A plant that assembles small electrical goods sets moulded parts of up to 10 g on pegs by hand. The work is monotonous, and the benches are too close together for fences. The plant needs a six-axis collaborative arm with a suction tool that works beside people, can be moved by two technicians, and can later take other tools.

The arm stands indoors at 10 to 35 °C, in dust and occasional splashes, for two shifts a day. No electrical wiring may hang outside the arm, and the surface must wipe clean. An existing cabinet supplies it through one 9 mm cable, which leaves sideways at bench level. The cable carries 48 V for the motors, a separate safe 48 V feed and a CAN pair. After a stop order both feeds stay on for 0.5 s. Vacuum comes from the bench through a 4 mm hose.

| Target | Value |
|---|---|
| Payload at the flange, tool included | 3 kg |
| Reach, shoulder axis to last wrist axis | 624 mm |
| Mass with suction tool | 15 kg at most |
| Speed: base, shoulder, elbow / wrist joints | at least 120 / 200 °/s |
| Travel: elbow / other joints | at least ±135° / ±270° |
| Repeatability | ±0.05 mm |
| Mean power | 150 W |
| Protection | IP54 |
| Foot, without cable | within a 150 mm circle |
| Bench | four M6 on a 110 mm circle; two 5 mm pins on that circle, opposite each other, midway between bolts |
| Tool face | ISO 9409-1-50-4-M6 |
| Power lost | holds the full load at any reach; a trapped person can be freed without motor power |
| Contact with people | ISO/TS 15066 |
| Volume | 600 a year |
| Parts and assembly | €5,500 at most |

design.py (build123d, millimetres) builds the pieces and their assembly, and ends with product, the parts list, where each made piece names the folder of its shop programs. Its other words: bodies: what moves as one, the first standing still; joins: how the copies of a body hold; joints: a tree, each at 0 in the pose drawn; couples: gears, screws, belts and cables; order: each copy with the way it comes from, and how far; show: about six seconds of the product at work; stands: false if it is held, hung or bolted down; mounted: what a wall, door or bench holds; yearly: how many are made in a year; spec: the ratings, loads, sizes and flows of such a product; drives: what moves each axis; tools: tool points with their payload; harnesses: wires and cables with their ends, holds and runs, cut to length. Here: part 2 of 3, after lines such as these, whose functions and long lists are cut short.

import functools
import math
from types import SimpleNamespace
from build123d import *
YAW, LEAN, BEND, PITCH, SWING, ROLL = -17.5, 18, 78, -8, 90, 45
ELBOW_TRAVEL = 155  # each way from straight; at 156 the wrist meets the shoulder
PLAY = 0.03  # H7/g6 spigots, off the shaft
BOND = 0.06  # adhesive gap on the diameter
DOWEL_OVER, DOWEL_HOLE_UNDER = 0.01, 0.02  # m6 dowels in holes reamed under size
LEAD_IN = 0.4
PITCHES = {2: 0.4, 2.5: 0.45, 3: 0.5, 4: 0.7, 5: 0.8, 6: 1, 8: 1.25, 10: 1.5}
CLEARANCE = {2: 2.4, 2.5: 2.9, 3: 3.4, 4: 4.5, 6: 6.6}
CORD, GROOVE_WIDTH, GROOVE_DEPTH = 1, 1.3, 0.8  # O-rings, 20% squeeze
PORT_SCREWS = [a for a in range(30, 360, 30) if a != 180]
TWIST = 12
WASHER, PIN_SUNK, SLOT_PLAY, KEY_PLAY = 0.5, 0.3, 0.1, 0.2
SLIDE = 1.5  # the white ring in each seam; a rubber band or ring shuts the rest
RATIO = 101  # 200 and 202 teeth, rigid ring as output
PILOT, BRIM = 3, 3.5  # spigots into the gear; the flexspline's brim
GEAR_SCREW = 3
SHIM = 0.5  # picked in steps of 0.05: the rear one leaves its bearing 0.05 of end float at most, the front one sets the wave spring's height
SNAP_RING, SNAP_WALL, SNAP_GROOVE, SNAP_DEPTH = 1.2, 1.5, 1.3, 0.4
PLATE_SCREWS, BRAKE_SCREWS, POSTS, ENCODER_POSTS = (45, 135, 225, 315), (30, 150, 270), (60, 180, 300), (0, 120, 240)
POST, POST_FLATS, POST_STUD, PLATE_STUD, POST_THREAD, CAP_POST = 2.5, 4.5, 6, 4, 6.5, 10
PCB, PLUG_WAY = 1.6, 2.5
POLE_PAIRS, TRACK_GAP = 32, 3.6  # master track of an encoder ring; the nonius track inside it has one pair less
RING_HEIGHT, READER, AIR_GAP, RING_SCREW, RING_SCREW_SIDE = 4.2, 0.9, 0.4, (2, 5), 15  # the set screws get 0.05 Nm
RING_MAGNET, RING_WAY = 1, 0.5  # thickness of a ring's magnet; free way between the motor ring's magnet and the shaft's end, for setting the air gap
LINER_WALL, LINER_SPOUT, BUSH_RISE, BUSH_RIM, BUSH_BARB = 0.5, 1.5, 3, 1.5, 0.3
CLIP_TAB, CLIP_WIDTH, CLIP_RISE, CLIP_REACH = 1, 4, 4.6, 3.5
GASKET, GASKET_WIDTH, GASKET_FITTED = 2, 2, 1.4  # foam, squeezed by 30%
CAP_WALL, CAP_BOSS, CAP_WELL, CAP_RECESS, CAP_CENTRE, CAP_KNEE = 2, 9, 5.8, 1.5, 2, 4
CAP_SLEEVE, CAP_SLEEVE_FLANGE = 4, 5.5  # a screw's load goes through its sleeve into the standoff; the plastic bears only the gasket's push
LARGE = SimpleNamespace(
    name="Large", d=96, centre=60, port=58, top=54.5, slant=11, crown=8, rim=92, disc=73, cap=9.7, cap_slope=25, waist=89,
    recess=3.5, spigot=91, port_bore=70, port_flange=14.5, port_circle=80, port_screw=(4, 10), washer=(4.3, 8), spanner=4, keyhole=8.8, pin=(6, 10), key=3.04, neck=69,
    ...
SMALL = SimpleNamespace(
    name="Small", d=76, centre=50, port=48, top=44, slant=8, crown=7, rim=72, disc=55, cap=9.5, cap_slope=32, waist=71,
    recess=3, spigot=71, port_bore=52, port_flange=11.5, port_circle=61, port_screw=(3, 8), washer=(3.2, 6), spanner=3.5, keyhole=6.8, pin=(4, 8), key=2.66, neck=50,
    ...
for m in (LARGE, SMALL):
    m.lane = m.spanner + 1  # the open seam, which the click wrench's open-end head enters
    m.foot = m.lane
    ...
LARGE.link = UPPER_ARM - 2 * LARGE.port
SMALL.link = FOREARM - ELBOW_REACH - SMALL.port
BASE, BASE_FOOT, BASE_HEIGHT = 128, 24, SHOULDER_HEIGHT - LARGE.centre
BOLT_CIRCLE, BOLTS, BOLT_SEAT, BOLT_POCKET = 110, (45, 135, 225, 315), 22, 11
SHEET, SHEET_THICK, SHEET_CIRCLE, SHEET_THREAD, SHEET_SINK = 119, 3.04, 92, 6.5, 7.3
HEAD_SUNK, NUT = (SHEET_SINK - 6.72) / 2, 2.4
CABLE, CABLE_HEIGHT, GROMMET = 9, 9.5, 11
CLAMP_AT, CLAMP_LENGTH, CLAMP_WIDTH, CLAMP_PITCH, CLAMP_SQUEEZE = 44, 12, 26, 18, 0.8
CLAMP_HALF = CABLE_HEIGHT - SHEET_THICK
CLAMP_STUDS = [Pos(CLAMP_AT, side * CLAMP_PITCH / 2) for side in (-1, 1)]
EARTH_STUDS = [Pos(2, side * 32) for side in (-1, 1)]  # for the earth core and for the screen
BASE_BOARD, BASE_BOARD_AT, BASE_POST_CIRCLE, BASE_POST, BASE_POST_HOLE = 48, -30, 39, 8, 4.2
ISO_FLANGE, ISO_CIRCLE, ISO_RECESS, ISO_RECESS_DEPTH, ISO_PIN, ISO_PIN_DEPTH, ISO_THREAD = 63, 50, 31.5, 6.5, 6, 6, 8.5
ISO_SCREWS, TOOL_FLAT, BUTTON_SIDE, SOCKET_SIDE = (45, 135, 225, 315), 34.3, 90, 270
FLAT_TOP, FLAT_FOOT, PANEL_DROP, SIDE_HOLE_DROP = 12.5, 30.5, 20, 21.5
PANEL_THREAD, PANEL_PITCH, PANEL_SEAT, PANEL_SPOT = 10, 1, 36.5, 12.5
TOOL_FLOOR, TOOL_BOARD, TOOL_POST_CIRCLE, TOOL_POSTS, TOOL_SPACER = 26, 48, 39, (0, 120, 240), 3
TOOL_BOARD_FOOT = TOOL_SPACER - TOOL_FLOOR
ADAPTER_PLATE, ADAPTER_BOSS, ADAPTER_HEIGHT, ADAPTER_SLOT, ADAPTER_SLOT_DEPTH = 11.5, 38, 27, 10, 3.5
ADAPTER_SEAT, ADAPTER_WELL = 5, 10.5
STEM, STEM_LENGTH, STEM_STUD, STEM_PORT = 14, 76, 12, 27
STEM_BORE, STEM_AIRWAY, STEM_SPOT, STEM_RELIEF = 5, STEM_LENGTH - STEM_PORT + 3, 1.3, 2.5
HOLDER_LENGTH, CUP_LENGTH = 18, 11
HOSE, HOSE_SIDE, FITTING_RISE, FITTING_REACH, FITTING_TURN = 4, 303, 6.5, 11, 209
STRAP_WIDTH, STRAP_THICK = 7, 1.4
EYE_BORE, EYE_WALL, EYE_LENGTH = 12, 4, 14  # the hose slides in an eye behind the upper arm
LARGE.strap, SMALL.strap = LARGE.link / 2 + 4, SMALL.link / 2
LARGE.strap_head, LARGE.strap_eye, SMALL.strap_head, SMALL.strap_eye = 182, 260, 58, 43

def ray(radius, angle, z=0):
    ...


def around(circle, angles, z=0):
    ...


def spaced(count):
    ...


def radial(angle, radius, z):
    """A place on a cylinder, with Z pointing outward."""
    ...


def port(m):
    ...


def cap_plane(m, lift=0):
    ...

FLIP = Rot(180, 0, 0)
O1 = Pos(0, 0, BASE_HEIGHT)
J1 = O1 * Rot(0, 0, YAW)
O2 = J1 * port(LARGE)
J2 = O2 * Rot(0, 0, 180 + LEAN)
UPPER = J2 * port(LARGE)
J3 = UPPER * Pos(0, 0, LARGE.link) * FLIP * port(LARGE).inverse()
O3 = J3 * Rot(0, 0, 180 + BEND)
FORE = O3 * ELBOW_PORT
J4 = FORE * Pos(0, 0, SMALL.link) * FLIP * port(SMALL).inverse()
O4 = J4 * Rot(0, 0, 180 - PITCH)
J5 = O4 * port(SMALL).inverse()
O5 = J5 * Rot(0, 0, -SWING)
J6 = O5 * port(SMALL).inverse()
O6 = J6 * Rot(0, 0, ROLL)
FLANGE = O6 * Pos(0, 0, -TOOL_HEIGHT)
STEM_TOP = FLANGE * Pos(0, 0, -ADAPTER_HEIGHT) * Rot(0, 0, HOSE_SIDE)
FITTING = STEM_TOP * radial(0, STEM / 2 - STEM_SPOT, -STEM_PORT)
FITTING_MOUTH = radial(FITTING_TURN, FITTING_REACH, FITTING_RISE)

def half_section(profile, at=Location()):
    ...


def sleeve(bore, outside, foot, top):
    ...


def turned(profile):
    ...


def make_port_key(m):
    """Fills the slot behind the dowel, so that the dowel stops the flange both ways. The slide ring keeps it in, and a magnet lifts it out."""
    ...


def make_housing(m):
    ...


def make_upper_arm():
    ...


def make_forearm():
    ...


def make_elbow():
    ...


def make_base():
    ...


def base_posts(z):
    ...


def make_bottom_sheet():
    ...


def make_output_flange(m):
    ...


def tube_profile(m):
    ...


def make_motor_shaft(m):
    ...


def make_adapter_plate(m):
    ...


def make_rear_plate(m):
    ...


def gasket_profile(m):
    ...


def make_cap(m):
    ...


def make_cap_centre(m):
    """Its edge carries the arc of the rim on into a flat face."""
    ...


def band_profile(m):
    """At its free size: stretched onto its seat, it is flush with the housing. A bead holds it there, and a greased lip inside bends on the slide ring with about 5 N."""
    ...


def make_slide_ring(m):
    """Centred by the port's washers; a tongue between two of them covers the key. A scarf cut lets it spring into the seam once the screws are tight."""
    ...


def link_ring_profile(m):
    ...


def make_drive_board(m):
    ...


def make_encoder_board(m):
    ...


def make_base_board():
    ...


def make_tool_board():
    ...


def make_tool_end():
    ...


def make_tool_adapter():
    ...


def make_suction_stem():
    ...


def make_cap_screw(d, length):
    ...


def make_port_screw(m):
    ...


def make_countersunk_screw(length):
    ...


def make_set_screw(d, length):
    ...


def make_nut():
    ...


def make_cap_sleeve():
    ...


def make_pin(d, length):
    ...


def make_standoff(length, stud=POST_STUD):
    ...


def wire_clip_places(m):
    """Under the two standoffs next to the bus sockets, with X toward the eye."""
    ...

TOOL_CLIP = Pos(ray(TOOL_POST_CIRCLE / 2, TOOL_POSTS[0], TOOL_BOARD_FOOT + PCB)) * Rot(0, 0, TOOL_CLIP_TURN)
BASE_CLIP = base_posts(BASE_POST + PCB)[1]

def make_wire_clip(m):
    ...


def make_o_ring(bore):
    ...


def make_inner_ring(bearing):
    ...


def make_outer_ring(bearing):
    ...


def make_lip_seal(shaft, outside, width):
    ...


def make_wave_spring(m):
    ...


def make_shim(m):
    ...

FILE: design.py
def make_snap_ring(m):
    bore = m.bearing[1] - 2 * SNAP_DEPTH
    with BuildPart() as ring:
        revolve(half_section(sleeve(bore, bore + 2 * SNAP_WALL, 0, SNAP_RING)), Axis.Z, 345)
    return ring.part


def flatted_bore(m, z):
    with BuildSketch(Plane.XY.offset(z)) as bore:
        Circle(m.hub_seat / 2)
        Rectangle(m.collar, m.flats, mode=Mode.INTERSECT)
    return bore.sketch


def make_wave_generator(m):  # ordered with a flatted bore
    bore = flatted_bore(m, m.cam_foot)
    with BuildPart() as cam:
        with BuildSketch(Plane.XY.offset(m.cam_foot)):
            Ellipse(m.flex / 2 - 0.05, m.flex / 2 - 0.5)
        extrude(amount=m.cam_top - m.cam_foot)
        for z in (m.cam_foot, m.cam_top):  # between the races of its flexible bearing
            revolve(half_section(sleeve(0.8 * m.flex, 0.92 * m.flex, z - 1, z + 1)), Axis.Z, mode=Mode.SUBTRACT)
        extrude(bore, amount=m.gear_width, mode=Mode.SUBTRACT)
    return cam.part


def make_flexspline(m):
    brim, cup = m.gear_top - BRIM, m.flex + 0.8
    with BuildPart() as spline:
        revolve(half_section([(m.flex, m.cam_foot), (cup, m.cam_foot), (cup, brim), (m.gear - PLAY, brim), (m.gear - PLAY, m.gear_top, LEAD_IN),
                              (m.brim_pilot, m.gear_top, 0.3), (m.brim_pilot, brim + 0.3), (m.flex, brim + 0.3)]), Axis.Z)
        with Locations(around(m.gear_circle, spaced(m.gear_screws), m.gear_top)):
            Hole(CLEARANCE[GEAR_SCREW] / 2)
    return spline.part


def make_rigid_ring(m):
    top = m.gear_foot + m.ring_width
    with BuildPart() as ring:
        revolve(half_section([(m.ring_pilot, m.gear_foot, 0.3), (m.ring, m.gear_foot), (m.ring, top), (m.flex + 1, top), (m.flex + 1, m.cam_foot), (m.ring_pilot, m.cam_foot)]), Axis.Z)
        with Locations(around(m.ring_circle, spaced(m.gear_screws), m.gear_foot)):
            Hole(GEAR_SCREW / 2)
    return ring.part


def raceway(m, gap):
    """The vee between the rings of the crossed roller bearing, going upward."""
    foot, top, d = m.gear_foot + m.ring_width, m.gear_top - BRIM - 1, m.ring + gap
    middle = (foot + top) / 2
    return [(d, foot), (d, middle - 3), (d + 6, middle), (d, middle + 3), (d, top)]


def make_roller_inner(m):
    vee = raceway(m, 0.5)
    return turned([(m.flex + 3, vee[0][1]), *vee, (m.flex + 3, vee[-1][1])])


def make_roller_outer(m):
    vee, top = raceway(m, 0.6), m.gear_top - BRIM
    with BuildPart() as ring:
        revolve(half_section([(vee[0][0], m.race_foot), *vee[1:], (m.brim_pilot, top - 1), (m.brim_pilot, top), (m.gear - PLAY, top), (m.gear - PLAY, m.race_foot)]), Axis.Z)
        with Locations(around(m.gear_circle, spaced(m.gear_screws), top)):
            Hole(CLEARANCE[GEAR_SCREW] / 2)
    return ring.part


def make_stator(m):
    with BuildPart() as stator:
        revolve(half_section(sleeve(m.stator_bore, m.stator - BOND, m.stack_foot, m.stack_top)), Axis.Z)
        revolve(half_section([(*p, 0.6) for p in sleeve(m.stator_bore + 2, m.stator_stop - 0.6, m.stack_foot - m.end_turn, m.stack_top + m.end_turn)]), Axis.Z)
        with BuildSketch(Plane.XY.offset(m.stack_foot)):  # slot openings
            with PolarLocations(m.stator_bore / 2, 18):
                Rectangle(1.6, 1.5)
        extrude(amount=m.stack, mode=Mode.SUBTRACT)
    return stator.part


def make_rotor(m):
    with BuildPart() as rotor:
        with BuildSketch(Plane.XY.offset(m.stack_foot)):
            Circle(m.stator_bore / 2 - 0.5)
            Circle(m.rotor_seat / 2, mode=Mode.SUBTRACT)
            with PolarLocations(m.stator_bore / 2, 16):  # gaps between the magnets
                Rectangle(4, 1, mode=Mode.SUBTRACT)
        extrude(amount=m.stack)
    return rotor.part


def make_brake(m):
    """Coil body, armature and end plate, with the chamber of the friction disc."""
    bore, chamber, top = m.abutment, m.brake_circle - 5, m.brake_top
    with BuildPart() as brake:
        revolve(half_section([(bore, m.plate_top), (m.brake, m.plate_top), (m.brake, top - 6.3), (m.brake - 1, top - 6.3), (m.brake - 1, top - 6), (m.brake, top - 6), (m.brake, top),
                              (bore, top), (bore, top - 1.9), (chamber, top - 1.9), (chamber, top - 4.1), (bore, top - 4.1)]), Axis.Z)
        with Locations(around(m.brake_circle, BRAKE_SCREWS, top)):
            Hole(CLEARANCE[m.brake_screw[0]] / 2)
    return brake.part


def make_brake_disc(m):
    """It slides on the shaft's flats, and finds its own place between armature and end plate."""
    bore = flatted_bore(m, m.disc_foot)
    with BuildPart() as disc:
        revolve(half_section(sleeve(0, m.bearing[1] + 2, m.disc_foot, m.disc_top)), Axis.Z)
        revolve(half_section(sleeve(0, m.brake_circle - 6, m.brake_top - 4, m.brake_top - 2)), Axis.Z)
        extrude(bore, amount=m.brake_height, mode=Mode.SUBTRACT)
    return disc.part


def motor_ring_screw(m):
    return radial(RING_SCREW_SIDE, (m.tail - PLAY) / 2 + RING_SCREW[1], m.motor_ring + 1.6)


def output_ring_screw(m):
    return radial(RING_SCREW_SIDE, (m.tube_seat - PLAY) / 2 + RING_SCREW[1], m.tube_top - 1.6)


def make_encoder_ring(profile, screw):
    with BuildPart() as ring:
        revolve(half_section(profile), Axis.Z)
        with BuildSketch(Plane(screw).offset(-RING_SCREW[1] - 1)):
            Circle(RING_SCREW[0] / 2)
        extrude(amount=15, mode=Mode.SUBTRACT)
    return ring.part


def make_motor_ring(m):
    (bore, outside), top = m.magnet, m.motor_ring + RING_HEIGHT
    return make_encoder_ring([(m.tail, m.motor_ring), (outside, m.motor_ring), (outside, top), (bore, top), (bore, top - RING_MAGNET), (m.tail, top - RING_MAGNET)], motor_ring_screw(m))


def make_output_ring(m):
    outside, step = m.magnet[1], m.output_ring + RING_MAGNET  # behind its magnet the hub steps in, clear of the drive board's processor
    return make_encoder_ring([(m.tube_seat, m.output_ring), (outside, m.output_ring), (outside, step), (m.ring_hub, step), (m.ring_hub, m.tube_top), (m.tube_seat, m.tube_top)], output_ring_screw(m))


def make_liner(m):
    """It turns with the output, as the bus does where it leaves the spout."""
    bore, outside, foot, top = m.tube_bore - 2 * LINER_WALL, m.tube_bore - 0.2, m.hub_foot - LINER_SPOUT, m.tube_top + 0.5
    return turned([(bore, foot, 0.2), (outside, foot), (outside, m.tube_top), (m.tube_seat, m.tube_top), (m.tube_seat, top), (bore, top, 0.4)])


def make_board_bush(m):
    """It carries the liner's bore on through the drive board, and stands still with the clip that the bus turns to over its round lip."""
    bore, neck, top = m.tube_bore - 2 * LINER_WALL, m.tube_bore, PCB + BUSH_RISE
    with BuildPart() as bush:
        revolve(half_section([(bore, -0.8), (neck - 0.2, -0.8), (neck + 2 * BUSH_BARB, 0), (neck, 0), (neck, PCB), (neck + 2 * BUSH_RIM, PCB), (neck + 2 * BUSH_RIM, top), (bore, top)]), Axis.Z)
        for rim, radius in ((0, BUSH_RIM), (-1, 0.4)):
            fillet(bush.edges().group_by(Axis.Z)[-1].sort_by(SortBy.RADIUS)[rim], radius)
        with BuildSketch(Plane.XY.offset(PCB)):  # slits between its four fingers
            with PolarLocations(neck / 2, 4):
                Rectangle(3, 0.6)
        extrude(amount=-2 * PCB, mode=Mode.SUBTRACT)
    return bush.part


def make_grommet():
    return turned([(CABLE, -7.8), (GROMMET + 1.5, -7.8), (GROMMET + 1.5, -6.4), (GROMMET + 0.4, -6.4), (GROMMET + 0.4, 0), (GROMMET + 1.5, 0), (GROMMET, 1.5), (CABLE, 1.5)])


def make_cable_clip():
    """One of two like halves, which two screws draw shut on the cable's jacket."""
    with BuildPart() as clip:
        with BuildSketch(Plane.YZ):
            Rectangle(CLAMP_WIDTH, CLAMP_HALF, align=(Align.CENTER, Align.MIN))
            Circle((CABLE - CLAMP_SQUEEZE) / 2, mode=Mode.SUBTRACT)
        extrude(amount=CLAMP_LENGTH / 2, both=True)
        chamfer(clip.edges().filter_by(GeomType.CIRCLE), 1)
        with GridLocations(1, CLAMP_PITCH, 1, 2):
            Hole(CLEARANCE[3] / 2)
    return clip.part


def make_button_body():
    return turned([(0, -11), (PANEL_THREAD, -11), (PANEL_THREAD, 0), (12, 0), (12, 1.6, 0.6), (9, 1.6), (9, -2), (0, -2)])


def make_button():
    with BuildPart() as button:
        revolve(half_section(sleeve(0, 8.9, -2, 3)), Axis.Z)
        fillet(button.edges().sort_by(Axis.Z)[-1], 1.2)
    return button.part


def make_tool_socket():
    with BuildPart() as socket:
        revolve(half_section([(0, -11), (PANEL_THREAD, -11), (PANEL_THREAD, 0), (12, 0), (12, 2, 0.5), (8, 2), (8, -4), (5.5, -4), (5.5, 1.5), (0, 1.5)]), Axis.Z)
        with Locations(around(3.4, spaced(7), 1.5) + [Pos(0, 0, 1.5)]):  # M8, eight contacts, IEC 61076-2-104
            Hole(0.35, 4)
    return socket.part


def make_cup_holder():
    with BuildPart() as holder:
        revolve(half_section([(0, 6), (6, 6), (6, 0), (10, 0), (10, -7), (5, -8.5), (5, -HOLDER_LENGTH), (3.5, -HOLDER_LENGTH), (3.5, -HOLDER_LENGTH - 4), (0, -HOLDER_LENGTH - 4)]), Axis.Z)
        with BuildSketch(Plane.XY.offset(-4)):
            RegularPolygon(6, 6, major_radius=False)
        extrude(amount=-3)
        Hole(1)
    return holder.part


def make_suction_cup():
    return turned([(3.2, 0), (6.5, 0), (6.5, -7), (4, -8), (5.5, -CUP_LENGTH), (4.7, -CUP_LENGTH), (2, -8), (2, -4), (3.2, -4)])


def make_hose_fitting():
    with BuildPart() as fitting:
        revolve(half_section([(0, -3), (5, -3), (5, 0), (7.5, 0), (7.5, FITTING_RISE + 4, 0.5), (0, FITTING_RISE + 4)]), Axis.Z)
        with BuildSketch(Plane.XY.offset(1.5)):
            RegularPolygon(4, 6, major_radius=False)
        extrude(amount=1.5)
        with BuildSketch(Plane(FITTING_MOUTH)):
            Circle(3.2)
        extrude(amount=-FITTING_REACH)
        with Locations(FITTING_MOUTH):
            CounterBoreHole(1, HOSE / 2, 7, FITTING_REACH)
        revolve(half_section(sleeve(0, 2.5, -3, FITTING_RISE + 1.5)), Axis.Z, mode=Mode.SUBTRACT)
    return fitting.part


HOSE_EYE = ray(LARGE.waist / 2 + STRAP_THICK + EYE_BORE / 2 + 0.3, LARGE.strap_eye)
HOSE_GRIP = ray(SMALL.waist / 2 + HOSE / 2 + 0.3, SMALL.strap_eye)


def strap_band(m):
    r = m.waist / 2 + 0.02
    with BuildPart() as band:
        Cylinder(r + STRAP_THICK, STRAP_WIDTH)
        Hole(r)
        with BuildSketch(Plane(radial(m.strap_head, r + 0.5, 0))):
            RectangleRounded(STRAP_WIDTH + 4, 9, 1.5)
        extrude(amount=5)
    return band.part


def make_upper_arm_strap():
    """Its round-lipped eye lets the elbow draw hose from the slack on the bench."""
    band = strap_band(LARGE)
    with BuildPart() as strap:
        with Locations(HOSE_EYE):
            Cylinder(EYE_BORE / 2 + EYE_WALL, EYE_LENGTH)
            Hole(EYE_BORE / 2)
        fillet(strap.edges().filter_by(GeomType.CIRCLE), 0.45 * EYE_WALL)
        Hole((LARGE.waist + STRAP_THICK) / 2)
        add(band)
    return strap.part


def make_forearm_strap():
    """It grips the hose, so that the wrist keeps its loop."""
    band = strap_band(SMALL)
    with BuildPart() as strap:
        with Locations(HOSE_GRIP):
            Cylinder(HOSE / 2 + STRAP_THICK, STRAP_WIDTH)
        Hole((SMALL.waist + STRAP_THICK) / 2)
        add(band)
        with Locations(HOSE_GRIP):
            Hole(HOSE / 2)
    return strap.part


# ---------------------------------------------------------------- the made pieces of both module sizes

def make_large_housing():
    return make_housing(LARGE)


def make_small_housing():
    return make_housing(SMALL)


def make_large_output_flange():
    return make_output_flange(LARGE)


def make_small_output_flange():
    return make_output_flange(SMALL)


def make_large_output_tube():
    return turned(tube_profile(LARGE))


def make_small_output_tube():
    return turned(tube_profile(SMALL))


def make_large_motor_shaft():
    return make_motor_shaft(LARGE)


def make_small_motor_shaft():
    return make_motor_shaft(SMALL)


def make_large_adapter_plate():
    return make_adapter_plate(LARGE)


def make_small_adapter_plate():
    return make_adapter_plate(SMALL)


def make_large_rear_plate():
    return make_rear_plate(LARGE)


def make_small_rear_plate():
    return make_rear_plate(SMALL)


def make_large_cap():
    return make_cap(LARGE)


def make_small_cap():
    return make_cap(SMALL)


def make_large_cap_centre():
    return make_cap_centre(LARGE)


def make_small_cap_centre():
    return make_cap_centre(SMALL)


def make_large_gasket():
    return turned(gasket_profile(LARGE))


def make_small_gasket():
    return turned(gasket_profile(SMALL))


def make_large_seam_band():
    return turned(band_profile(LARGE))


def make_small_seam_band():
    return turned(band_profile(SMALL))


def make_large_slide_ring():
    return make_slide_ring(LARGE)


def make_small_slide_ring():
    return make_slide_ring(SMALL)


def make_large_port_key():
    return make_port_key(LARGE)


def make_small_port_key():
    return make_port_key(SMALL)


def make_large_link_ring():
    return turned(link_ring_profile(LARGE))


def make_small_link_ring():
    return turned(link_ring_profile(SMALL))


def make_large_drive_board():
    return make_drive_board(LARGE)


def make_small_drive_board():
    return make_drive_board(SMALL)


def make_large_encoder_board():
    return make_encoder_board(LARGE)


def make_small_encoder_board():
    return make_encoder_board(SMALL)


# ---------------------------------------------------------------- assembly

LINKS = ["base", "shoulder", "upper arm", "forearm", "wrist 1", "wrist 2", "tool"]


def joint(k, m, frame, output, speed):
    """J1 and J2 stand on their outputs and turn with the link that they drive; the others drive the next link."""
    inner, outer = LINKS[k], LINKS[k + 1]
    case, driven = (outer, inner) if k < 2 else (inner, outer)
    return SimpleNamespace(name=f"J{k + 1}", k=k, m=m, frame=frame, output=output, speed=speed, inner=inner, outer=outer, case=case, driven=driven)


JOINTS = [joint(0, LARGE, J1, O1, 144), joint(1, LARGE, J2, O2, 144), joint(2, LARGE, J3, O3, 180),
          joint(3, SMALL, J4, O4, 224), joint(4, SMALL, J5, O5, 224), joint(5, SMALL, J6, O6, 224)]
# Ports of each size: frame, the copy that has it, its link
LARGE.ports = [(O1, "Base-1", "base"), (O2, "Large housing-1", "shoulder"), (UPPER, "Large housing-2", "upper arm"), (J3 * port(LARGE), "Large housing-3", "upper arm"), (O3, "Elbow-1", "forearm")]
SMALL.ports = [(FORE, "Elbow-1", "forearm"), (J4 * port(SMALL), "Small housing-1", "forearm"), (O4, "Small housing-2", "wrist 1"), (O5, "Small housing-3", "wrist 2"), (O6, "Tool end-1", "tool")]


def lift(z):
    return [Pos(0, 0, z)]


def upside_down(places):
    return [p * FLIP for p in places]


def in_cases(m, piece, places=(Location(),)):
    return [j.frame * p * piece for j in JOINTS if j.m is m for p in places]


def on_outputs(m, piece, places=(Location(),)):
    return [j.output * p * piece for j in JOINTS if j.m is m for p in places]


def in_ports(m, piece, angles, z):
    return [frame * p * piece for frame, *_ in m.ports for p in around(m.port_circle, angles, z)]


def clip_size(j, side):
    """From J3's bore on, the bus is the wrist's thinner bundle."""
    return SMALL if (j.name, side) == ("J3", -1) else j.m


for m in (LARGE, SMALL):  # by joint and side: 1 toward the port, -1 toward the bore
    m.clips = {(j.name, side): j.frame * wire_clip_places(j.m)[side < 0] for j in JOINTS for side in (1, -1) if clip_size(j, side) is m}
LARGE.clips["base", 1], SMALL.clips["tool", -1] = BASE_CLIP, O6 * TOOL_CLIP


def link_ends(m, z):
    return lift(z) + upside_down(lift(m.link - z))


def o_ring_bore(pilot):
    return pilot - 2 * CORD + 0.2


if __name__ == "__main__":
    L, S = LARGE, SMALL
    assembly = Compound(children=[
        Location() * make_base(),  # Base-1
        Location() * make_bottom_sheet(),  # Bottom sheet-1
        *[p * make_countersunk_screw(8) for p in upside_down(around(SHEET_CIRCLE, BOLTS, HEAD_SUNK))],  # Sheet screw
        radial(0, BASE / 2, CABLE_HEIGHT) * make_grommet(),  # Grommet-1
        *[Pos(CLAMP_AT, 0, CABLE_HEIGHT) * p * make_cable_clip() for p in (FLIP, Location())],  # Cable clip
        *[Pos(0, 0, HEAD_SUNK) * p * make_countersunk_screw(20) for p in upside_down(CLAMP_STUDS)],  # Clamp screw
        *[Pos(0, 0, HEAD_SUNK) * p * make_countersunk_screw(10) for p in upside_down(EARTH_STUDS)],  # Stud screw
        *[Pos(0, 0, SHEET_THICK) * p * make_nut() for p in EARTH_STUDS],  # Nut
        *[Pos(0, 0, SHEET_THICK + NUT) * p * turned(sleeve(3.2, 7, 0, WASHER)) for p in EARTH_STUDS],  # Earth washer
        *[Pos(0, 0, SHEET_THICK + NUT + WASHER) * p * make_nut() for p in EARTH_STUDS],  # Nut
        *[Pos(0, 0, CABLE_HEIGHT + CLAMP_HALF) * p * make_nut() for p in CLAMP_STUDS],  # Nut
        *[p * turned(sleeve(POST, BASE_POST_HOLE, 0, BASE_POST)) for p in base_posts(0)],  # Base standoff
        Pos(BASE_BOARD_AT, 0, BASE_POST) * make_base_board(),  # Base board-1
        *[p * make_cap_screw(POST, 6) for p in [BASE_CLIP * Pos(0, 0, CLIP_TAB), *base_posts(BASE_POST + PCB)[::2]]],  # Base board screw
        UPPER * make_upper_arm(),  # Upper arm-1
        O3 * make_elbow(),  # Elbow-1
        FORE * make_forearm(),  # Forearm-1
        *[UPPER * p * make_large_link_ring() for p in link_ends(L, SLIDE)],  # Large link ring
        *in_ports(L, make_port_screw(L), PORT_SCREWS, WASHER),  # Large port screw
        *in_ports(L, turned(sleeve(*L.washer, 0, WASHER)), PORT_SCREWS, 0),  # Large port washer
        *in_ports(L, make_pin(L.pin[0] + DOWEL_OVER, L.pin[1]), [0], -L.recess - L.pin_depth),  # Large port pin
        *[frame * Pos(0, 0, -L.recess) * make_large_port_key() for frame, *_ in L.ports],  # Large port key
        *in_cases(L, make_large_housing()),  # Large housing
        *in_cases(L, make_stator(L)),  # Large stator
        *in_cases(L, make_rotor(L)),  # Large rotor
        *in_cases(L, make_large_motor_shaft()),  # Large motor shaft
        *in_cases(L, make_inner_ring(L.bearing), lift(L.front_foot) + lift(L.rear_foot)),  # Large bearing inner ring
        *in_cases(L, make_outer_ring(L.bearing), lift(L.front_foot) + lift(L.rear_foot)),  # Large bearing outer ring
        *in_cases(L, make_wave_spring(L), lift(L.spring_seat + SHIM)),  # Large wave spring
        *in_cases(L, make_shim(L), lift(L.spring_seat) + lift(L.rear_foot - SHIM)),  # Large shim
        *in_cases(L, make_snap_ring(L), lift(L.plate_top)),  # Large circlip
        *in_cases(L, make_large_rear_plate()),  # Large rear plate
        *in_cases(L, make_cap_screw(*L.plate_screw), around(L.plate_circle, PLATE_SCREWS, L.plate_top)),  # Large plate screw
        *in_cases(L, make_large_adapter_plate()),  # Large adapter plate
        *in_cases(L, make_lip_seal(*L.seal), lift(L.seal_foot)),  # Large lip seal
        *in_cases(L, make_o_ring(o_ring_bore(L.brim_pilot)), lift(L.gear_top - PILOT / 2)),  # Large adapter O-ring
        *in_cases(L, make_wave_generator(L)),  # Large wave generator
        *in_cases(L, make_flexspline(L)),  # Large flexspline
        *on_outputs(L, make_rigid_ring(L)),  # Large circular spline
        *in_cases(L, make_roller_outer(L)),  # Large crossed roller outer ring
        *on_outputs(L, make_roller_inner(L)),  # Large crossed roller inner ring
        *in_cases(L, make_cap_screw(GEAR_SCREW, L.gear_screw), upside_down(around(L.gear_circle, spaced(L.gear_screws), L.race_foot))),  # Large gear screw
        *on_outputs(L, make_large_output_flange()),  # Large output flange
        *on_outputs(L, make_large_output_tube()),  # Large output tube
        *on_outputs(L, make_liner(L)),  # Large cable liner
        *on_outputs(L, make_o_ring(o_ring_bore(L.ring_pilot)), lift(L.gear_foot + PILOT / 2)),  # Large flange O-ring
        *on_outputs(L, make_lip_seal(*L.nose_seal), upside_down(lift(L.pilot_top - 0.5))),  # Large nose seal
        *on_outputs(L, make_cap_screw(GEAR_SCREW, L.flange_screw), upside_down(around(L.ring_circle, spaced(L.gear_screws), -L.recess))),  # Large flange screw
        *in_cases(L, make_brake(L)),  # Large brake
        *in_cases(L, make_brake_disc(L)),  # Large brake disc
        *in_cases(L, make_cap_screw(*L.brake_screw), around(L.brake_circle, BRAKE_SCREWS, L.brake_top)),  # Large brake screw
        *in_cases(L, make_motor_ring(L)),  # Large motor encoder ring
        *in_cases(L, make_set_screw(*RING_SCREW), [motor_ring_screw(L)]),  # Motor ring screw
        *in_cases(L, make_output_ring(L)),  # Large output encoder ring
        *in_cases(L, make_set_screw(*RING_SCREW), [output_ring_screw(L)]),  # Output ring screw
        *in_cases(L, make_standoff(L.encoder_post, PLATE_STUD), around(L.post_circle, ENCODER_POSTS, L.plate_top)),  # Large encoder standoff
        *in_cases(L, make_large_encoder_board(), lift(L.encoder_board)),  # Large encoder board
        *in_cases(L, make_cap_screw(POST, 6), around(L.post_circle, ENCODER_POSTS, L.encoder_board + PCB)),  # Encoder screw
        *in_cases(L, make_standoff(L.drive_post, PLATE_STUD), around(L.post_circle, POSTS, L.plate_top)),  # Large drive standoff
        *in_cases(L, make_large_drive_board(), lift(L.drive_board)),  # Large drive board
        *in_cases(L, make_board_bush(L), lift(L.drive_board)),  # Large board grommet
        *in_cases(L, make_standoff(CAP_POST), around(L.post_circle, [POSTS[1]], L.drive_board + PCB)),  # Cap standoff
        *[p * make_wire_clip(L) for p in L.clips.values()],  # Large wire clip
        *in_cases(L, make_standoff(CAP_POST - CLIP_TAB), around(L.post_circle, POSTS[::2], L.drive_board + PCB + CLIP_TAB)),  # Clip standoff
        *in_cases(L, make_large_gasket(), [cap_plane(L, GASKET_FITTED - GASKET).location]),  # Large gasket
        *in_cases(L, make_large_cap()),  # Large cap
        *in_cases(L, make_cap_sleeve(), around(L.post_circle, POSTS, L.post_top)),  # Cap sleeve
        *in_cases(L, make_cap_screw(POST, 8), around(L.post_circle, POSTS, L.post_top + CAP_WALL + WASHER)),  # Cap screw
        *in_cases(L, make_large_cap_centre(), [cap_plane(L).offset(L.cap - CAP_RECESS).location]),  # Large cap centre
        *in_cases(L, make_large_seam_band(), lift(SLIDE)),  # Large seam band
        *[frame * make_large_slide_ring() for frame, *_ in L.ports],  # Large slide ring
        *[FORE * p * make_small_link_ring() for p in link_ends(S, SLIDE)],  # Small link ring
        *in_ports(S, make_port_screw(S), PORT_SCREWS, WASHER),  # Small port screw
        *in_ports(S, turned(sleeve(*S.washer, 0, WASHER)), PORT_SCREWS, 0),  # Small port washer
        *in_ports(S, make_pin(S.pin[0] + DOWEL_OVER, S.pin[1]), [0], -S.recess - S.pin_depth),  # Small port pin
        *[frame * Pos(0, 0, -S.recess) * make_small_port_key() for frame, *_ in S.ports],  # Small port key
        *in_cases(S, make_small_housing()),  # Small housing
        *in_cases(S, make_stator(S)),  # Small stator
        *in_cases(S, make_rotor(S)),  # Small rotor
        *in_cases(S, make_small_motor_shaft()),  # Small motor shaft
        *in_cases(S, make_inner_ring(S.bearing), lift(S.front_foot) + lift(S.rear_foot)),  # Small bearing inner ring
        *in_cases(S, make_outer_ring(S.bearing), lift(S.front_foot) + lift(S.rear_foot)),  # Small bearing outer ring
        *in_cases(S, make_wave_spring(S), lift(S.spring_seat + SHIM)),  # Small wave spring
        *in_cases(S, make_shim(S), lift(S.spring_seat) + lift(S.rear_foot - SHIM)),  # Small shim
        *in_cases(S, make_snap_ring(S), lift(S.plate_top)),  # Small circlip
        *in_cases(S, make_small_rear_plate()),  # Small rear plate
        *in_cases(S, make_cap_screw(*S.plate_screw), around(S.plate_circle, PLATE_SCREWS, S.plate_top)),  # Small plate screw
        *in_cases(S, make_small_adapter_plate()),  # Small adapter plate
        *in_cases(S, make_lip_seal(*S.seal), lift(S.seal_foot)),  # Small lip seal
        *in_cases(S, make_o_ring(o_ring_bore(S.brim_pilot)), lift(S.gear_top - PILOT / 2)),  # Small adapter O-ring
        *in_cases(S, make_wave_generator(S)),  # Small wave generator
        *in_cases(S, make_flexspline(S)),  # Small flexspline
        *on_outputs(S, make_rigid_ring(S)),  # Small circular spline
        *in_cases(S, make_roller_outer(S)),  # Small crossed roller outer ring
        *on_outputs(S, make_roller_inner(S)),  # Small crossed roller inner ring
        *in_cases(S, make_cap_screw(GEAR_SCREW, S.gear_screw), upside_down(around(S.gear_circle, spaced(S.gear_screws), S.race_foot))),  # Small gear screw
        *on_outputs(S, make_small_output_flange()),  # Small output flange
        *on_outputs(S, make_small_output_tube()),  # Small output tube
        *on_outputs(S, make_liner(S)),  # Small cable liner
        *on_outputs(S, make_o_ring(o_ring_bore(S.ring_pilot)), lift(S.gear_foot + PILOT / 2)),  # Small flange O-ring
        *on_outputs(S, make_lip_seal(*S.nose_seal), upside_down(lift(S.pilot_top - 0.5))),  # Small nose seal
        *on_outputs(S, make_cap_screw(GEAR_SCREW, S.flange_screw), upside_down(around(S.ring_circle, spaced(S.gear_screws), -S.recess))),  # Small flange screw
        *in_cases(S, make_brake(S)),  # Small brake
        *in_cases(S, make_brake_disc(S)),  # Small brake disc
        *in_cases(S, make_cap_screw(*S.brake_screw), around(S.brake_circle, BRAKE_SCREWS, S.brake_top)),  # Small brake screw
        *in_cases(S, make_motor_ring(S)),  # Small motor encoder ring
        *in_cases(S, make_set_screw(*RING_SCREW), [motor_ring_screw(S)]),  # Motor ring screw
        *in_cases(S, make_output_ring(S)),  # Small output encoder ring
        *in_cases(S, make_set_screw(*RING_SCREW), [output_ring_screw(S)]),  # Output ring screw
        *in_cases(S, make_standoff(S.encoder_post, PLATE_STUD), around(S.post_circle, ENCODER_POSTS, S.plate_top)),  # Small encoder standoff
        *in_cases(S, make_small_encoder_board(), lift(S.encoder_board)),  # Small encoder board
        *in_cases(S, make_cap_screw(POST, 6), around(S.post_circle, ENCODER_POSTS, S.encoder_board + PCB)),  # Encoder screw
        *in_cases(S, make_standoff(S.drive_post, PLATE_STUD), around(S.post_circle, POSTS, S.plate_top)),  # Small drive standoff
        *in_cases(S, make_small_drive_board(), lift(S.drive_board)),  # Small drive board

        *in_cases(S, make_board_bush(S), lift(S.drive_board)),  # Small board grommet
        *in_cases(S, make_standoff(CAP_POST), around(S.post_circle, [POSTS[1]], S.drive_board + PCB)),  # Cap standoff
        *[p * make_wire_clip(S) for p in S.clips.values()],  # Small wire clip
        *in_cases(S, make_standoff(CAP_POST - CLIP_TAB), around(S.post_circle, POSTS[::2], S.drive_board + PCB + CLIP_TAB)),  # Clip standoff
        *in_cases(S, make_small_gasket(), [cap_plane(S, GASKET_FITTED - GASKET).location]),  # Small gasket
        *in_cases(S, make_small_cap()),  # Small cap
        *in_cases(S, make_cap_sleeve(), around(S.post_circle, POSTS, S.post_top)),  # Cap sleeve
        *in_cases(S, make_cap_screw(POST, 8), around(S.post_circle, POSTS, S.post_top + CAP_WALL + WASHER)),  # Cap screw
        *in_cases(S, make_small_cap_centre(), [cap_plane(S).offset(S.cap - CAP_RECESS).location]),  # Small cap centre
        *in_cases(S, make_small_seam_band(), lift(SLIDE)),  # Small seam band
        *[frame * make_small_slide_ring() for frame, *_ in S.ports],  # Small slide ring
        O6 * make_tool_end(),  # Tool end-1
        *[O6 * p * turned(sleeve(2.7, 5, 0, TOOL_SPACER)) for p in around(TOOL_POST_CIRCLE, TOOL_POSTS, -TOOL_FLOOR)],  # Spacer
        O6 * Pos(0, 0, TOOL_BOARD_FOOT) * make_tool_board(),  # Tool board-1
        *[O6 * p * make_cap_screw(POST, 10) for p in [TOOL_CLIP * Pos(0, 0, CLIP_TAB), *around(TOOL_POST_CIRCLE, TOOL_POSTS[1:], TOOL_BOARD_FOOT + PCB)]],  # Board screw
        O6 * radial(BUTTON_SIDE, PANEL_SEAT, -PANEL_DROP) * make_button_body(),  # Button body-1
        O6 * radial(BUTTON_SIDE, PANEL_SEAT, -PANEL_DROP) * make_button(),  # Button-1
        O6 * radial(SOCKET_SIDE, PANEL_SEAT, -PANEL_DROP) * make_tool_socket(),  # Tool socket-1
        FLANGE * Pos(-ISO_CIRCLE / 2, 0, -ISO_PIN_DEPTH) * make_pin(ISO_PIN, 10),  # Tool pin-1
        FLANGE * make_tool_adapter(),  # Tool adapter-1
        *[FLANGE * p * make_cap_screw(6, 12) for p in upside_down(around(ISO_CIRCLE, ISO_SCREWS, -ADAPTER_SEAT))],  # Tool screw
        STEM_TOP * make_suction_stem(),  # Suction stem-1
        FITTING * make_hose_fitting(),  # Hose fitting-1
        STEM_TOP * Pos(0, 0, -STEM_LENGTH) * make_cup_holder(),  # Cup holder-1
        STEM_TOP * Pos(0, 0, -STEM_LENGTH - HOLDER_LENGTH) * make_suction_cup(),  # Suction cup-1
        UPPER * Pos(0, 0, L.strap) * make_upper_arm_strap(),  # Upper arm strap-1
        FORE * Pos(0, 0, S.strap) * make_forearm_strap(),  # Forearm strap-1
    ])


# ---------------------------------------------------------------- product

WHITE, GREY = "#f1f1f3 paint", "#8d8e96 paint"


def copies(piece, k, count):
    return [f"{piece}-{k * count + n + 1}" for n in range(count)]


def several(j, piece, count):
    return copies(f"{j.m.name} {piece}", j.k % 3, count)


def of(j, piece):
    return several(j, piece, 1)[0]


def clip_of(m, *key):
    return f"{m.name} wire clip-{list(m.clips).index(key) + 1}"


def clips(j):
    return [clip_of(clip_size(j, side), j.name, side) for side in (1, -1)]


def spot(frame, *xyz):
    return [round(v, 3) for v in (frame * Pos(*xyz)).position]


def way(frame, *xyz):
    return [round(v, 6) for v in (frame * Pos(*xyz)).position - frame.position]


def made(name, material, finish, **more):
    return {name: {"folder": name.lower().replace(" ", "_"), "material": material, "finish": finish, **more}}


def bought(name, what, material=None, finish=None, grams=None, **more):
    return {name: {"bought": what, **{k: v for k, v in dict(material=material, finish=finish, grams=grams).items() if v}, **more}}


def thread(d, start, end, male=False, pitch=None):
    return {"male": male, "d": d, "pitch": pitch or PITCHES[d], "from": list(start), "to": list(end)}


def standoff(name, length, stud=POST_STUD):
    return bought(name, f"hexagon standoff M2.5 x {length}, male-female", "aluminium", "aluminium", round(0.047 * length, 1),
                  threads=[thread(POST, (0, 0, 0), (0, 0, -stud), True), thread(POST, (0, 0, length), (0, 0, length - POST_THREAD))])


def ball_bearing(name, bearing, grams):
    code, bore, outside, width = bearing
    what = f"thin-section ball bearing {code}-2Z, {bore} x {outside} x {width}"
    return bought(f"{name} inner ring", what, "bearing steel", "steel", 0.4 * grams) | bought(f"{name} outer ring", what, "bearing steel", "steel", 0.6 * grams)


def encoder_ring(name, m, screw, seat, hub):
    what = f"magnetic nonius encoder ring {m.magnet[1]} mm, {POLE_PAIRS} and {POLE_PAIRS - 1} pole pairs, {m.pole} mm poles, on an aluminium hub"
    z = screw.position.Z
    return bought(name, what, "aluminium", "dark grey plastic", round(m.magnet[1] / 4.5), threads=[thread(RING_SCREW[0], ray(hub / 2, RING_SCREW_SIDE, z), ray(seat / 2, RING_SCREW_SIDE, z))])


def module_pieces(m, gear_grams, motor_grams, brake_grams, bearing_grams):
    n = m.name
    gear = f"strain wave reducer size {m.size}, ratio 100, hat type with crossed roller bearing"
    motor = f"frameless servo motor {m.stator} x {m.stack}, 48 V, {m.motor_nm} Nm at {m.phase_amps} A, with thermistor"
    brake = f"spring-applied holding brake {m.brake} x {m.brake_height}, 48 V, 5 W to lift and 1.3 W to stay open, {m.brake_nm} Nm"
    seal = "springless low-friction shaft seal {} x {} x {}, NBR with a PTFE-faced lip"
    return {
        **made(f"{n} housing", "aluminium A356", WHITE), **made(f"{n} motor shaft", "alloy steel 42CrMo4", "steel"),
        **made(f"{n} rear plate", "aluminium 6061-T6", "aluminium"), **made(f"{n} adapter plate", "aluminium 6061-T6", "aluminium"),
        **made(f"{n} output flange", "aluminium 7075-T6", "aluminium"), **made(f"{n} output tube", "aluminium 6061-T6", "aluminium"),
        **made(f"{n} cap", "PC-ABS", "#77777a plastic"), **made(f"{n} cap centre", "PC-ABS", "#dedee3 plastic"), **made(f"{n} gasket", "foam", "grey rubber"),
        **made(f"{n} seam band", "rubber NBR", "#626266 rubber"), **made(f"{n} link ring", "rubber NBR", "#96969a rubber"), **made(f"{n} slide ring", "acetal (POM)", "white plastic", flexible=True),
        **made(f"{n} port key", "stainless steel 430", "steel"),
        **made(f"{n} drive board", "FR4", "green"), **made(f"{n} encoder board", "FR4", "green"),
        **bought(f"{n} stator", motor, "electrical steel and copper", "copper", round(0.8 * motor_grams)), **bought(f"{n} rotor", motor, "NdFeB on steel", "blackened steel", round(0.2 * motor_grams)),
        **bought(f"{n} wave generator", gear, "steel", "steel", round(0.11 * gear_grams)), **bought(f"{n} flexspline", gear, "steel", "steel", round(0.09 * gear_grams)),
        **bought(f"{n} circular spline", gear, "ductile iron", "blackened steel", round(0.16 * gear_grams),
                 threads=[thread(GEAR_SCREW, ray(m.ring_circle / 2, a, m.gear_foot), ray(m.ring_circle / 2, a, m.gear_foot + m.ring_width)) for a in spaced(m.gear_screws)]),
        **bought(f"{n} crossed roller outer ring", gear, "bearing steel", "steel", round(0.4 * gear_grams)), **bought(f"{n} crossed roller inner ring", gear, "bearing steel", "steel", round(0.24 * gear_grams)),
        **bought(f"{n} brake", brake, "steel", "zinc steel", round(0.92 * brake_grams)), **bought(f"{n} brake disc", brake, "steel", "blackened steel", round(0.08 * brake_grams)),
        **ball_bearing(f"{n} bearing", m.bearing, bearing_grams),
        **bought(f"{n} wave spring", f"wave spring washer for a {m.bearing[2]} mm bearing, free height 2, {m.preload} N at 1", "spring steel", "blackened steel", 1),
        **bought(f"{n} shim", f"shim washer {m.abutment} x {m.bearing[2] - 0.2:g}, picked from 0.1 to 0.9 thick", "spring steel", "steel", round(m.bearing[2] ** 2 / 1400, 1)),
        **bought(f"{n} circlip", f"circlip without lugs for a {m.bearing[1]} mm shaft, {SNAP_RING} thick", "spring steel", "blackened steel", 1, flexible=True),
        **bought(f"{n} lip seal", seal.format(*m.seal), "rubber NBR", "black rubber", 2),
        **bought(f"{n} nose seal", seal.format(*m.nose_seal), "rubber NBR", "black rubber", 2),
        **bought(f"{n} adapter O-ring", f"ORING {o_ring_bore(m.brim_pilot):g}x{CORD}"), **bought(f"{n} flange O-ring", f"ORING {o_ring_bore(m.ring_pilot):g}x{CORD}"),
        **bought(f"{n} cable liner", f"flanged nylon sleeve, {m.tube_bore - 2 * LINER_WALL:g} mm bore", "PA6", "white plastic", 3),
        **bought(f"{n} board grommet", f"nylon snap grommet for a {m.tube_bore} mm hole in a {PCB} mm panel", "PA6", "black plastic", 0.3, flexible=True),
        **encoder_ring(f"{n} motor encoder ring", m, motor_ring_screw(m), m.tail, m.magnet[1]), **encoder_ring(f"{n} output encoder ring", m, output_ring_screw(m), m.tube_seat, m.ring_hub),
        **standoff(f"{n} encoder standoff", m.encoder_post, PLATE_STUD), **standoff(f"{n} drive standoff", m.drive_post, PLATE_STUD),
        **bought(f"{n} wire clip", f"latching wire clip for {m.bundle} mm, screwed down M2.5", "PA6", "white plastic", 0.2),
        **bought(f"{n} port screw", "ISO4017 M{}x{}".format(*m.port_screw)), **bought(f"{n} port pin", "ISO2338 {}x{}".format(*m.pin)),
        **bought(f"{n} port washer", f"small washer M{m.port_screw[0]}, ISO 7092, 300 HV, captive on its screw", "steel", "zinc steel", 0.1),
        **bought(f"{n} plate screw", "ISO4762 M{}x{}".format(*m.plate_screw)), **bought(f"{n} brake screw", "ISO4762 M{}x{}".format(*m.brake_screw)),
        **bought(f"{n} gear screw", f"ISO4762 M3x{m.gear_screw}"), **bought(f"{n} flange screw", f"ISO4762 M3x{m.flange_screw}")}


BUTTON = "sealed push button M10 x 1, blue, 24 V 0.1 A, with leads"
PANEL = [thread(PANEL_THREAD, (0, 0, 0), (0, 0, -11), True, PANEL_PITCH)]
pieces = {
    **made("Base", "aluminium A356", GREY), **made("Bottom sheet", "aluminium 5052-H32", "aluminium"),
    **made("Upper arm", "aluminium A356", WHITE), **made("Elbow", "aluminium A356", WHITE), **made("Forearm", "aluminium A356", WHITE),
    **module_pieces(LARGE, 740, 325, 220, 22), **module_pieces(SMALL, 370, 105, 85, 6),
    **made("Tool end", "aluminium 6061-T6", "aluminium"), **made("Tool board", "FR4", "green"),
    **made("Tool adapter", "aluminium 6061-T6", "aluminium", threads=[thread(8, (0, 0, -ADAPTER_HEIGHT), (0, 0, STEM_STUD + 3 - ADAPTER_HEIGHT))]),
    **made("Suction stem", "aluminium 6061-T6", "aluminium", threads=[thread(8, (0, 0, STEM_RELIEF), (0, 0, STEM_STUD), True)]),
    **standoff("Cap standoff", CAP_POST), **standoff("Clip standoff", CAP_POST - CLIP_TAB),
    **bought("Cap screw", "ISO4762 M2.5x8"), **bought("Encoder screw", "ISO4762 M2.5x6"),
    **bought("Cap sleeve", f"flanged compression limiter M2.5, {CAP_SLEEVE} x {CAP_WALL}, captive on its screw", "brass", "brass", 0.2),
    **made("Base board", "FR4", "green"), **bought("Base standoff", f"STANDOFF M2.5x{BASE_POST}"), **bought("Base board screw", "ISO4762 M2.5x6"),
    **bought("Motor ring screw", "ISO4026 M{}x{}".format(*RING_SCREW)), **bought("Output ring screw", "ISO4026 M{}x{}".format(*RING_SCREW)),
    **bought("Sheet screw", "ISO10642 M3x8"), **bought("Stud screw", "ISO10642 M3x10"), **bought("Clamp screw", "ISO10642 M3x20"), **bought("Nut", "ISO4032 M3"), **bought("Earth washer", "ISO7089 M3"),
    **bought("Grommet", "grommet for 9 mm cable in an 11 mm hole", "rubber EPDM", "black rubber", 1), **bought("Cable clip", "half of a two-screw strain-relief clamp for 9 mm cable", "aluminium", "aluminium", 4),
    **bought("Spacer", f"spacer 5 x 2.7 x {TOOL_SPACER}", "PA6", "white plastic", 0.1), **bought("Board screw", "ISO4762 M2.5x10"),
    **bought("Button body", BUTTON, "stainless steel", "steel", 5, threads=PANEL), **bought("Button", BUTTON, "PC", "#4f7fe0 plastic", 1),
    **bought("Tool socket", "M8 8-pin panel socket, M10 x 1 body, with leads", "brass", "nickel", 6, threads=PANEL),
    **bought("Tool pin", "ISO2338 6x10"), **bought("Tool screw", "ISO4762 M6x12"),
    **bought("Hose fitting", "push-in swivel elbow fitting M5 for 4 mm hose, with sealing ring", "brass", "black plastic", 3, threads=[thread(5, (0, 0, 0), (0, 0, -3), True)]),
    **bought("Cup holder", "suction cup holder M6, with sealing ring", "brass", "#b5a878 metal", 9, threads=[thread(6, (0, 0, 0), (0, 0, 6), True)]),
    **bought("Suction cup", "suction cup 5.5 mm NBR", "rubber NBR", "black rubber", 0.3),
    **bought("Upper arm strap", f"cable tie 7 x 360 with a {EYE_BORE} mm hose guide eye", "PA6", "black plastic", 7), **bought("Forearm strap", "cable tie 7 x 300", "PA6", "black plastic", 3)}

bodies = {link: [] for link in LINKS}
bodies["upper arm"] += ["Upper arm-1", "Upper arm strap-1", *copies("Large link ring", 0, 2)]
bodies["forearm"] += ["Elbow-1", "Forearm-1", "Forearm strap-1", *copies("Small link ring", 0, 2)]
bodies["tool"] += ["Tool end-1", "Tool board-1", clip_of(SMALL, "tool", -1), *copies("Spacer", 0, 3), *copies("Board screw", 0, 3), "Button body-1", "Button-1", "Tool socket-1", "Tool pin-1",
                   "Tool adapter-1", *copies("Tool screw", 0, 4), "Suction stem-1", "Hose fitting-1", "Cup holder-1", "Suction cup-1"]
joins = [["Grommet-1", "Base-1", "press"], ["Suction cup-1", "Cup holder-1", "press"], *([post, "Bottom sheet-1", "press"] for post in copies("Base standoff", 0, 3)),
         ["Tool pin-1", "Tool adapter-1", "press"],
         ["Upper arm strap-1", "Upper arm-1", "tie"], ["Forearm strap-1", "Forearm-1", "tie"]]
joints, couples, drives = [], [], []
for m in (LARGE, SMALL):
    for k, (_, owner, link) in enumerate(m.ports):
        bodies[link] += [*copies(f"{m.name} port screw", k, len(PORT_SCREWS)), *copies(f"{m.name} port washer", k, len(PORT_SCREWS)),
                         *(f"{m.name} {piece}-{k + 1}" for piece in ("port pin", "port key", "slide ring"))]
        joins.append([f"{m.name} port pin-{k + 1}", owner, "press"])
for j in JOINTS:
    rotor, inner, outer = f"{j.name} rotor", several(j, "bearing inner ring", 2), several(j, "bearing outer ring", 2)
    bodies[j.case] += [
        *(of(j, p) for p in ("housing", "stator", "wave spring", "rear plate", "adapter plate", "lip seal", "adapter O-ring", "flexspline", "crossed roller outer ring",
                             "brake", "encoder board", "drive board", "board grommet", "gasket", "cap", "cap centre", "seam band")),
        *outer, *several(j, "shim", 2), *several(j, "plate screw", 4), *several(j, "gear screw", j.m.gear_screws), *several(j, "brake screw", 3), *several(j, "encoder standoff", 3),
        *copies("Encoder screw", j.k, 3), *several(j, "drive standoff", 3), f"Cap standoff-{j.k + 1}", *clips(j), *copies("Clip standoff", j.k, 2), *copies("Cap sleeve", j.k, 3), *copies("Cap screw", j.k, 3)]
    bodies[j.driven] += [*(of(j, p) for p in ("circular spline", "crossed roller inner ring", "output flange", "output tube", "cable liner", "flange O-ring",
                                              "nose seal", "output encoder ring")), f"Output ring screw-{j.k + 1}", *several(j, "flange screw", j.m.gear_screws)]
    bodies[rotor] = [*(of(j, p) for p in ("motor shaft", "rotor", "wave generator", "circlip", "brake disc", "motor encoder ring")), f"Motor ring screw-{j.k + 1}", *inner]
    joins += [[of(j, a), of(j, b), how] for a, b, how in (
        ("stator", "housing", "glue"), ("rotor", "motor shaft", "glue"), ("wave generator", "motor shaft", "glue"),
        ("gasket", "cap", "glue"),  # self-adhesive
        ("cap centre", "cap", "glue"),  # double-sided tape, which seals the screw wells and is peeled to reach them
        ("output tube", "output flange", "press"), ("cable liner", "output tube", "glue"), ("board grommet", "drive board", "snap"),
        ("lip seal", "adapter plate", "press"), ("nose seal", "output flange", "press"),
        ("seam band", "housing", "press"))]  # stretched on, with its bead in the groove
    joins += [[ring, of(j, "motor shaft"), "press"] for ring in inner]
    axis = {"type": "hinge", "at": spot(j.frame, 0, 0, raceway(j.m, 0)[2][1]), "axis": way(j.frame, 0, 0, 1)}
    travel = [-ELBOW_TRAVEL - BEND, ELBOW_TRAVEL - BEND] if j.name == "J3" else [-360, 360]
    joints += [{"name": j.name, "on": j.inner, "moves": j.outer, **axis, "range": travel},
               {"name": rotor, "on": j.case, "moves": rotor, **axis}]
    couples.append({"follows": rotor, "drive": j.name, "ratio": RATIO if j.case == j.inner else -RATIO, "between": [of(j, "wave generator"), of(j, "circular spline")], "unit": True})
    drives.append({"joint": j.name, "by": [of(j, "stator"), of(j, "rotor")], "rated": j.m.rated, "peak": j.m.peak, "speed": j.speed, "brake": True})


def put(names, frame=None, side=1, travel=60):
    """A step of the order: the copies come along the frame's Z, from that side."""
    step = {"put": [names] if isinstance(names, str) else names}
    return step if frame is None else {**step, "from": way(frame, 0, 0, side), "travel": travel}


def port_steps(m, k):
    """The dowel, and last of all, right before the seam is closed, the screws: class 10.9, wet with fresh threadlocker, and left two turns back."""
    frame = m.ports[k][0]
    return [put(f"{m.name} port pin-{k + 1}", frame), *(put(copies(f"{m.name} port {piece}", k, len(PORT_SCREWS)), frame) for piece in ("washer", "screw"))]


def twisted_on(name, m, k, side):
    """Closes port k: the keyholes pass over its screws and twist to the dowel, and the key goes in through the seam's lane. There a click wrench with an open-end head
    of 7 or 5.5 mm tightens the screws crosswise, and again once they have settled, before the threadlocker sets: 3 Nm for M4 and 1.3 Nm for M3, within 10%."""
    frame = m.ports[k][0]
    return [*(port_steps(m, k) if side > 0 else ()),  # from the other side, the part that comes brings the port with it
            {**put(name, frame, side), "turn": {"at": spot(frame, 0, 0, 0), "axis": way(frame, 0, 0, 1), "angle": side * TWIST}},
            {"put": [f"{m.name} port key-{k + 1}"], "path": [way(frame, 0, 0, m.recess + 0.5), way(frame, *ray(25, -TWIST))]}]


def module_steps(j, *last):
    """A joint module, built and run in on its own. Each encoder ring is slid against a 0.4 feeler on its reader, and its set screw is tightened there."""
    def front(*names):
        return put([n if n[0] == "@" or n[-1].isdigit() else of(j, n) for n in names], j.frame, -1, 150)

    def rear(*names):
        return {**front(*names), "from": way(j.frame, 0, 0, 1)}

    inner, outer, shims = several(j, "bearing inner ring", 2), several(j, "bearing outer ring", 2), several(j, "shim", 2)
    return [
        {"group": f"{j.name} fixed bearing", "steps": [put(of(j, "rear plate")), rear(shims[1]), rear(inner[1], outer[1])]},
        {"group": f"{j.name} shaft", "steps": [put(of(j, "motor shaft")), rear("rotor"), front(inner[0], outer[0]), rear(f"@{j.name} fixed bearing"), rear("circlip")]},
        {"group": f"{j.name} adapter", "steps": [put(of(j, "adapter plate")), rear("lip seal"), rear(shims[0]), rear("wave spring"), front("adapter O-ring")]},
        {"group": f"{j.name} output", "steps": [put(of(j, "output flange")), rear("nose seal"), rear("output tube"), rear("flange O-ring")]},
        {"group": f"{j.name} readers", "steps": [put(of(j, "encoder board"))]},  # gets its lead on the bench
        {"group": f"{j.name} module", "steps": [
            put(of(j, "housing")), front("stator"), rear(f"@{j.name} shaft"), rear(*several(j, "plate screw", 4)), rear("brake", "brake disc"), rear(*several(j, "brake screw", 3)),
            front(f"@{j.name} adapter"), front("flexspline", "wave generator", "circular spline", "crossed roller outer ring", "crossed roller inner ring"),
            front(*several(j, "gear screw", j.m.gear_screws)), front(f"@{j.name} output"), front(*several(j, "flange screw", j.m.gear_screws)),
            rear("motor encoder ring"), rear(*several(j, "encoder standoff", 3)), rear(f"@{j.name} readers"), rear(*copies("Encoder screw", j.k, 3)),
            put(f"Motor ring screw-{j.k + 1}", j.frame * motor_ring_screw(j.m)),  # through the port
            rear("output encoder ring"), {"put": [f"Output ring screw-{j.k + 1}"], "path": [way(j.frame, *ray(12, RING_SCREW_SIDE)), way(j.frame, 0, 0, 40)]},
            rear("cable liner"), rear(*several(j, "drive standoff", 3)), rear("drive board"), rear("board grommet"),
            rear(*clips(j)), rear(*copies("Clip standoff", j.k, 2)), rear(f"Cap standoff-{j.k + 1}"), *last]}]


def cap_steps(j):
    lid = j.frame * cap_plane(j.m).location
    return [{"group": f"{j.name} cap", "steps": [put(of(j, "cap")), put(of(j, "gasket"), j.frame, -1, 40)]},
            put(f"@{j.name} cap", j.frame, 1, 35), *(put(copies(piece, j.k, 3), j.frame, 1, 30) for piece in ("Cap sleeve", "Cap screw")), put(of(j, "cap centre"), lid, 1, 20)]


order = [
    put("Base-1"), put("Grommet-1", radial(0, 0, 0)),
    *module_steps(JOINTS[0]), *twisted_on("@J1 module", LARGE, 0, 1),
    {"group": "bottom", "steps": [
        put("Bottom sheet-1"), put(copies("Base standoff", 0, 3), O1, -1), put(copies("Stud screw", 0, 2), O1, -1), put(copies("Nut", 0, 2), O1),
        put("Base board-1", O1), put(clip_of(LARGE, "base", 1), O1), put(copies("Base board screw", 0, 3), O1),
        put(copies("Clamp screw", 0, 2), O1, -1), put("Cable clip-1", O1), put("Cable clip-2", O1), put(copies("Nut", 2, 2), O1),
        put(copies("Earth washer", 0, 2), O1), put(copies("Nut", 1, 2), O1)]},
    put("@bottom", O1, -1), put(copies("Sheet screw", 0, 4), O1, -1),
    *module_steps(JOINTS[1]), *twisted_on("@J2 module", LARGE, 1, 1), *twisted_on("Upper arm-1", LARGE, 2, 1),
    *module_steps(JOINTS[2], *port_steps(LARGE, 3)), *twisted_on("@J3 module", LARGE, 3, -1),
    {"group": "elbow", "steps": [put("Elbow-1"), *port_steps(LARGE, 4)]}, *twisted_on("@elbow", LARGE, 4, -1), *twisted_on("Forearm-1", SMALL, 0, 1),
    *(step for k, j in enumerate(JOINTS[3:], 1) for step in module_steps(j, *port_steps(SMALL, k)) + twisted_on(f"@{j.name} module", SMALL, k, -1)),
    {"group": "tool end", "steps": [
        put("Tool end-1"), put(copies("Spacer", 0, 3), O6), put("Tool board-1", O6), put(clip_of(SMALL, "tool", -1), O6), put(copies("Board screw", 0, 3), O6),
        put(["Button body-1", "Button-1"], O6 * radial(BUTTON_SIDE, 0, 0)), put("Tool socket-1", O6 * radial(SOCKET_SIDE, 0, 0)), *port_steps(SMALL, 4)]},
    *twisted_on("@tool end", SMALL, 4, -1),
    {"put": [*copies("Large slide ring", 0, len(LARGE.ports)), *copies("Small slide ring", 0, len(SMALL.ports))], "in_place": "opened"},
    # The rubber rings are endless: each waits on its housing or tube, and is rolled over its seam once the screws are tight
    {"put": [*copies("Large link ring", 0, 2), *copies("Small link ring", 0, 2), *(of(j, "seam band") for j in JOINTS)], "in_place": "opened"},
    *(step for j in JOINTS for step in cap_steps(j)),
    {"group": "adapter", "steps": [put("Tool adapter-1"), put("Tool pin-1", O6)]}, put("@adapter", O6, -1), put(copies("Tool screw", 0, 4), O6, -1),
    put("Suction stem-1", O6, -1), put("Hose fitting-1", FITTING), put("Cup holder-1", O6, -1), put("Suction cup-1", O6, -1),
    {"put": ["Upper arm strap-1", "Forearm strap-1"], "in_place": "tied"}]


# Electrics. The cabinet is left out. It has the 48 V supply, and the two-channel stop button. Its safety relay orders the stop at once (category 1): the drives slow down,
# close their brakes and hold until these grip. Whatever the drives have done, its delayed contacts open both of these rails 0.5 s later:
#   +48V, 3 A in work, 5 A at most without end, 6 A fuse: base cable, base board, then from drive board to drive board through the bores; two contacts a pole up to J3, one beyond.
#     On the arm's side of its contactor, 4700 uF and a chopper (53 V, 10 ohms: 280 W) take the braking energy; a suppressor on each drive board takes the spikes
#   +48V_SAFE, 0.8 A, 1 A fuse, on a core of its own: the only supply of all brakes and gate drivers, which the motors cannot feed. When it opens, each coil empties into
#     a 35 V clamp and its brake grips in about 20 ms; capacitors keep the gate drivers up for about 75 ms, so that the motors hold the arm until then
#   12 V 10 mA for the gate drivers, from +48V_SAFE; 5 V 0.25 A for the encoders and, through 3.3 V 0.1 A, the logic, from either rail through a diode, the safe rail's behind 100 ohms: a step-down converter each on each drive board
#   24 V 0.5 A for the tool socket, fused, with two outputs of 0.1 A; 3.3 V 0.1 A for the logic: a step-down converter each on the tool board, which also reads the button and ends the bus
#   each motor and its thermistor: three half bridges, socket J3; large, 6 A a phase and 10.3 A peak on three 3 A contacts; small, 1.8 A and 5.2 A on two
#   each brake: low-side switch, socket J4, 0.1 A to lift, then pulsed down to 0.05 A. To free a person, the cabinet's key switch puts a battery on +48V_SAFE alone,
#     and the pendant lifts one brake at a time; forced, they slip at 81 and 20 Nm
#   each pair of encoders: 18 bits absolute, SPI, socket J5. The motor's gives the position, the output's the motor's turn; the joint's own turn is kept in the drive board's FRAM and in the cabinet
# Each +48V contact of a bore's socket has a fuse: 3 A on the large boards, which thus guard the forearm's run, and 2 A on the small ones.
# The supply is safe extra-low voltage; only the base has an earth wire
# The trailing cable is clamped on the bottom sheet and plugged into the base board, and its earth core and its screen each end on a stud: it is changed from below.
# The bus is fine-stranded wire in a loose sleeve, free to twist in the liners; CANH and CANL are one twisted pair, of 20 mm lay, from plug to plug.
# A module gets the section in its bore on the bench, and keeps it: the far plug passes the next housing's port. All wiring inside
def bus_pins(contacts, fused=False):
    """Net, pin, colour."""
    nets = [(f"+48V_F{n + 1}" if fused else "+48V", "red") for n in range(contacts)] + [("GND", "black")] * contacts + [("+48V_SAFE", "orange"), ("CANH", "yellow"), ("CANL", "green")]
    return [(net, pin, colour) for pin, (net, colour) in enumerate(nets, 1)]


def bus_amps(net, amps):
    return 0.05 if "CAN" in net else 0.8 if "SAFE" in net else amps


def bus_wire(net, colour, gauge):
    return f"AWG26 PTFE flex twisted pair {colour}" if "CAN" in net else f"AWG{26 if 'SAFE' in net else gauge} PTFE flex {colour}"


def bus_wires(source, target, amps, gauge):
    """amps and gauge: of each supply wire."""
    source = [pin for pin in source if len(source) == len(target) or pin[1] not in (2, 4)]
    return [[net if net == far else f"{net}>{far}", f"from.{a}", f"to.{b}", bus_wire(net, colour, gauge), bus_amps(net, amps)] for (net, a, colour), (far, b, _) in zip(source, target)]


def socket(j, ref, **more):
    return {"board": of(j, "drive board"), "ref": ref, **more}


def led(frame, angle, *points):
    """Points (radius, z) in the half plane at that angle."""
    return [spot(frame, *ray(r, angle, z)) for r, z in points]
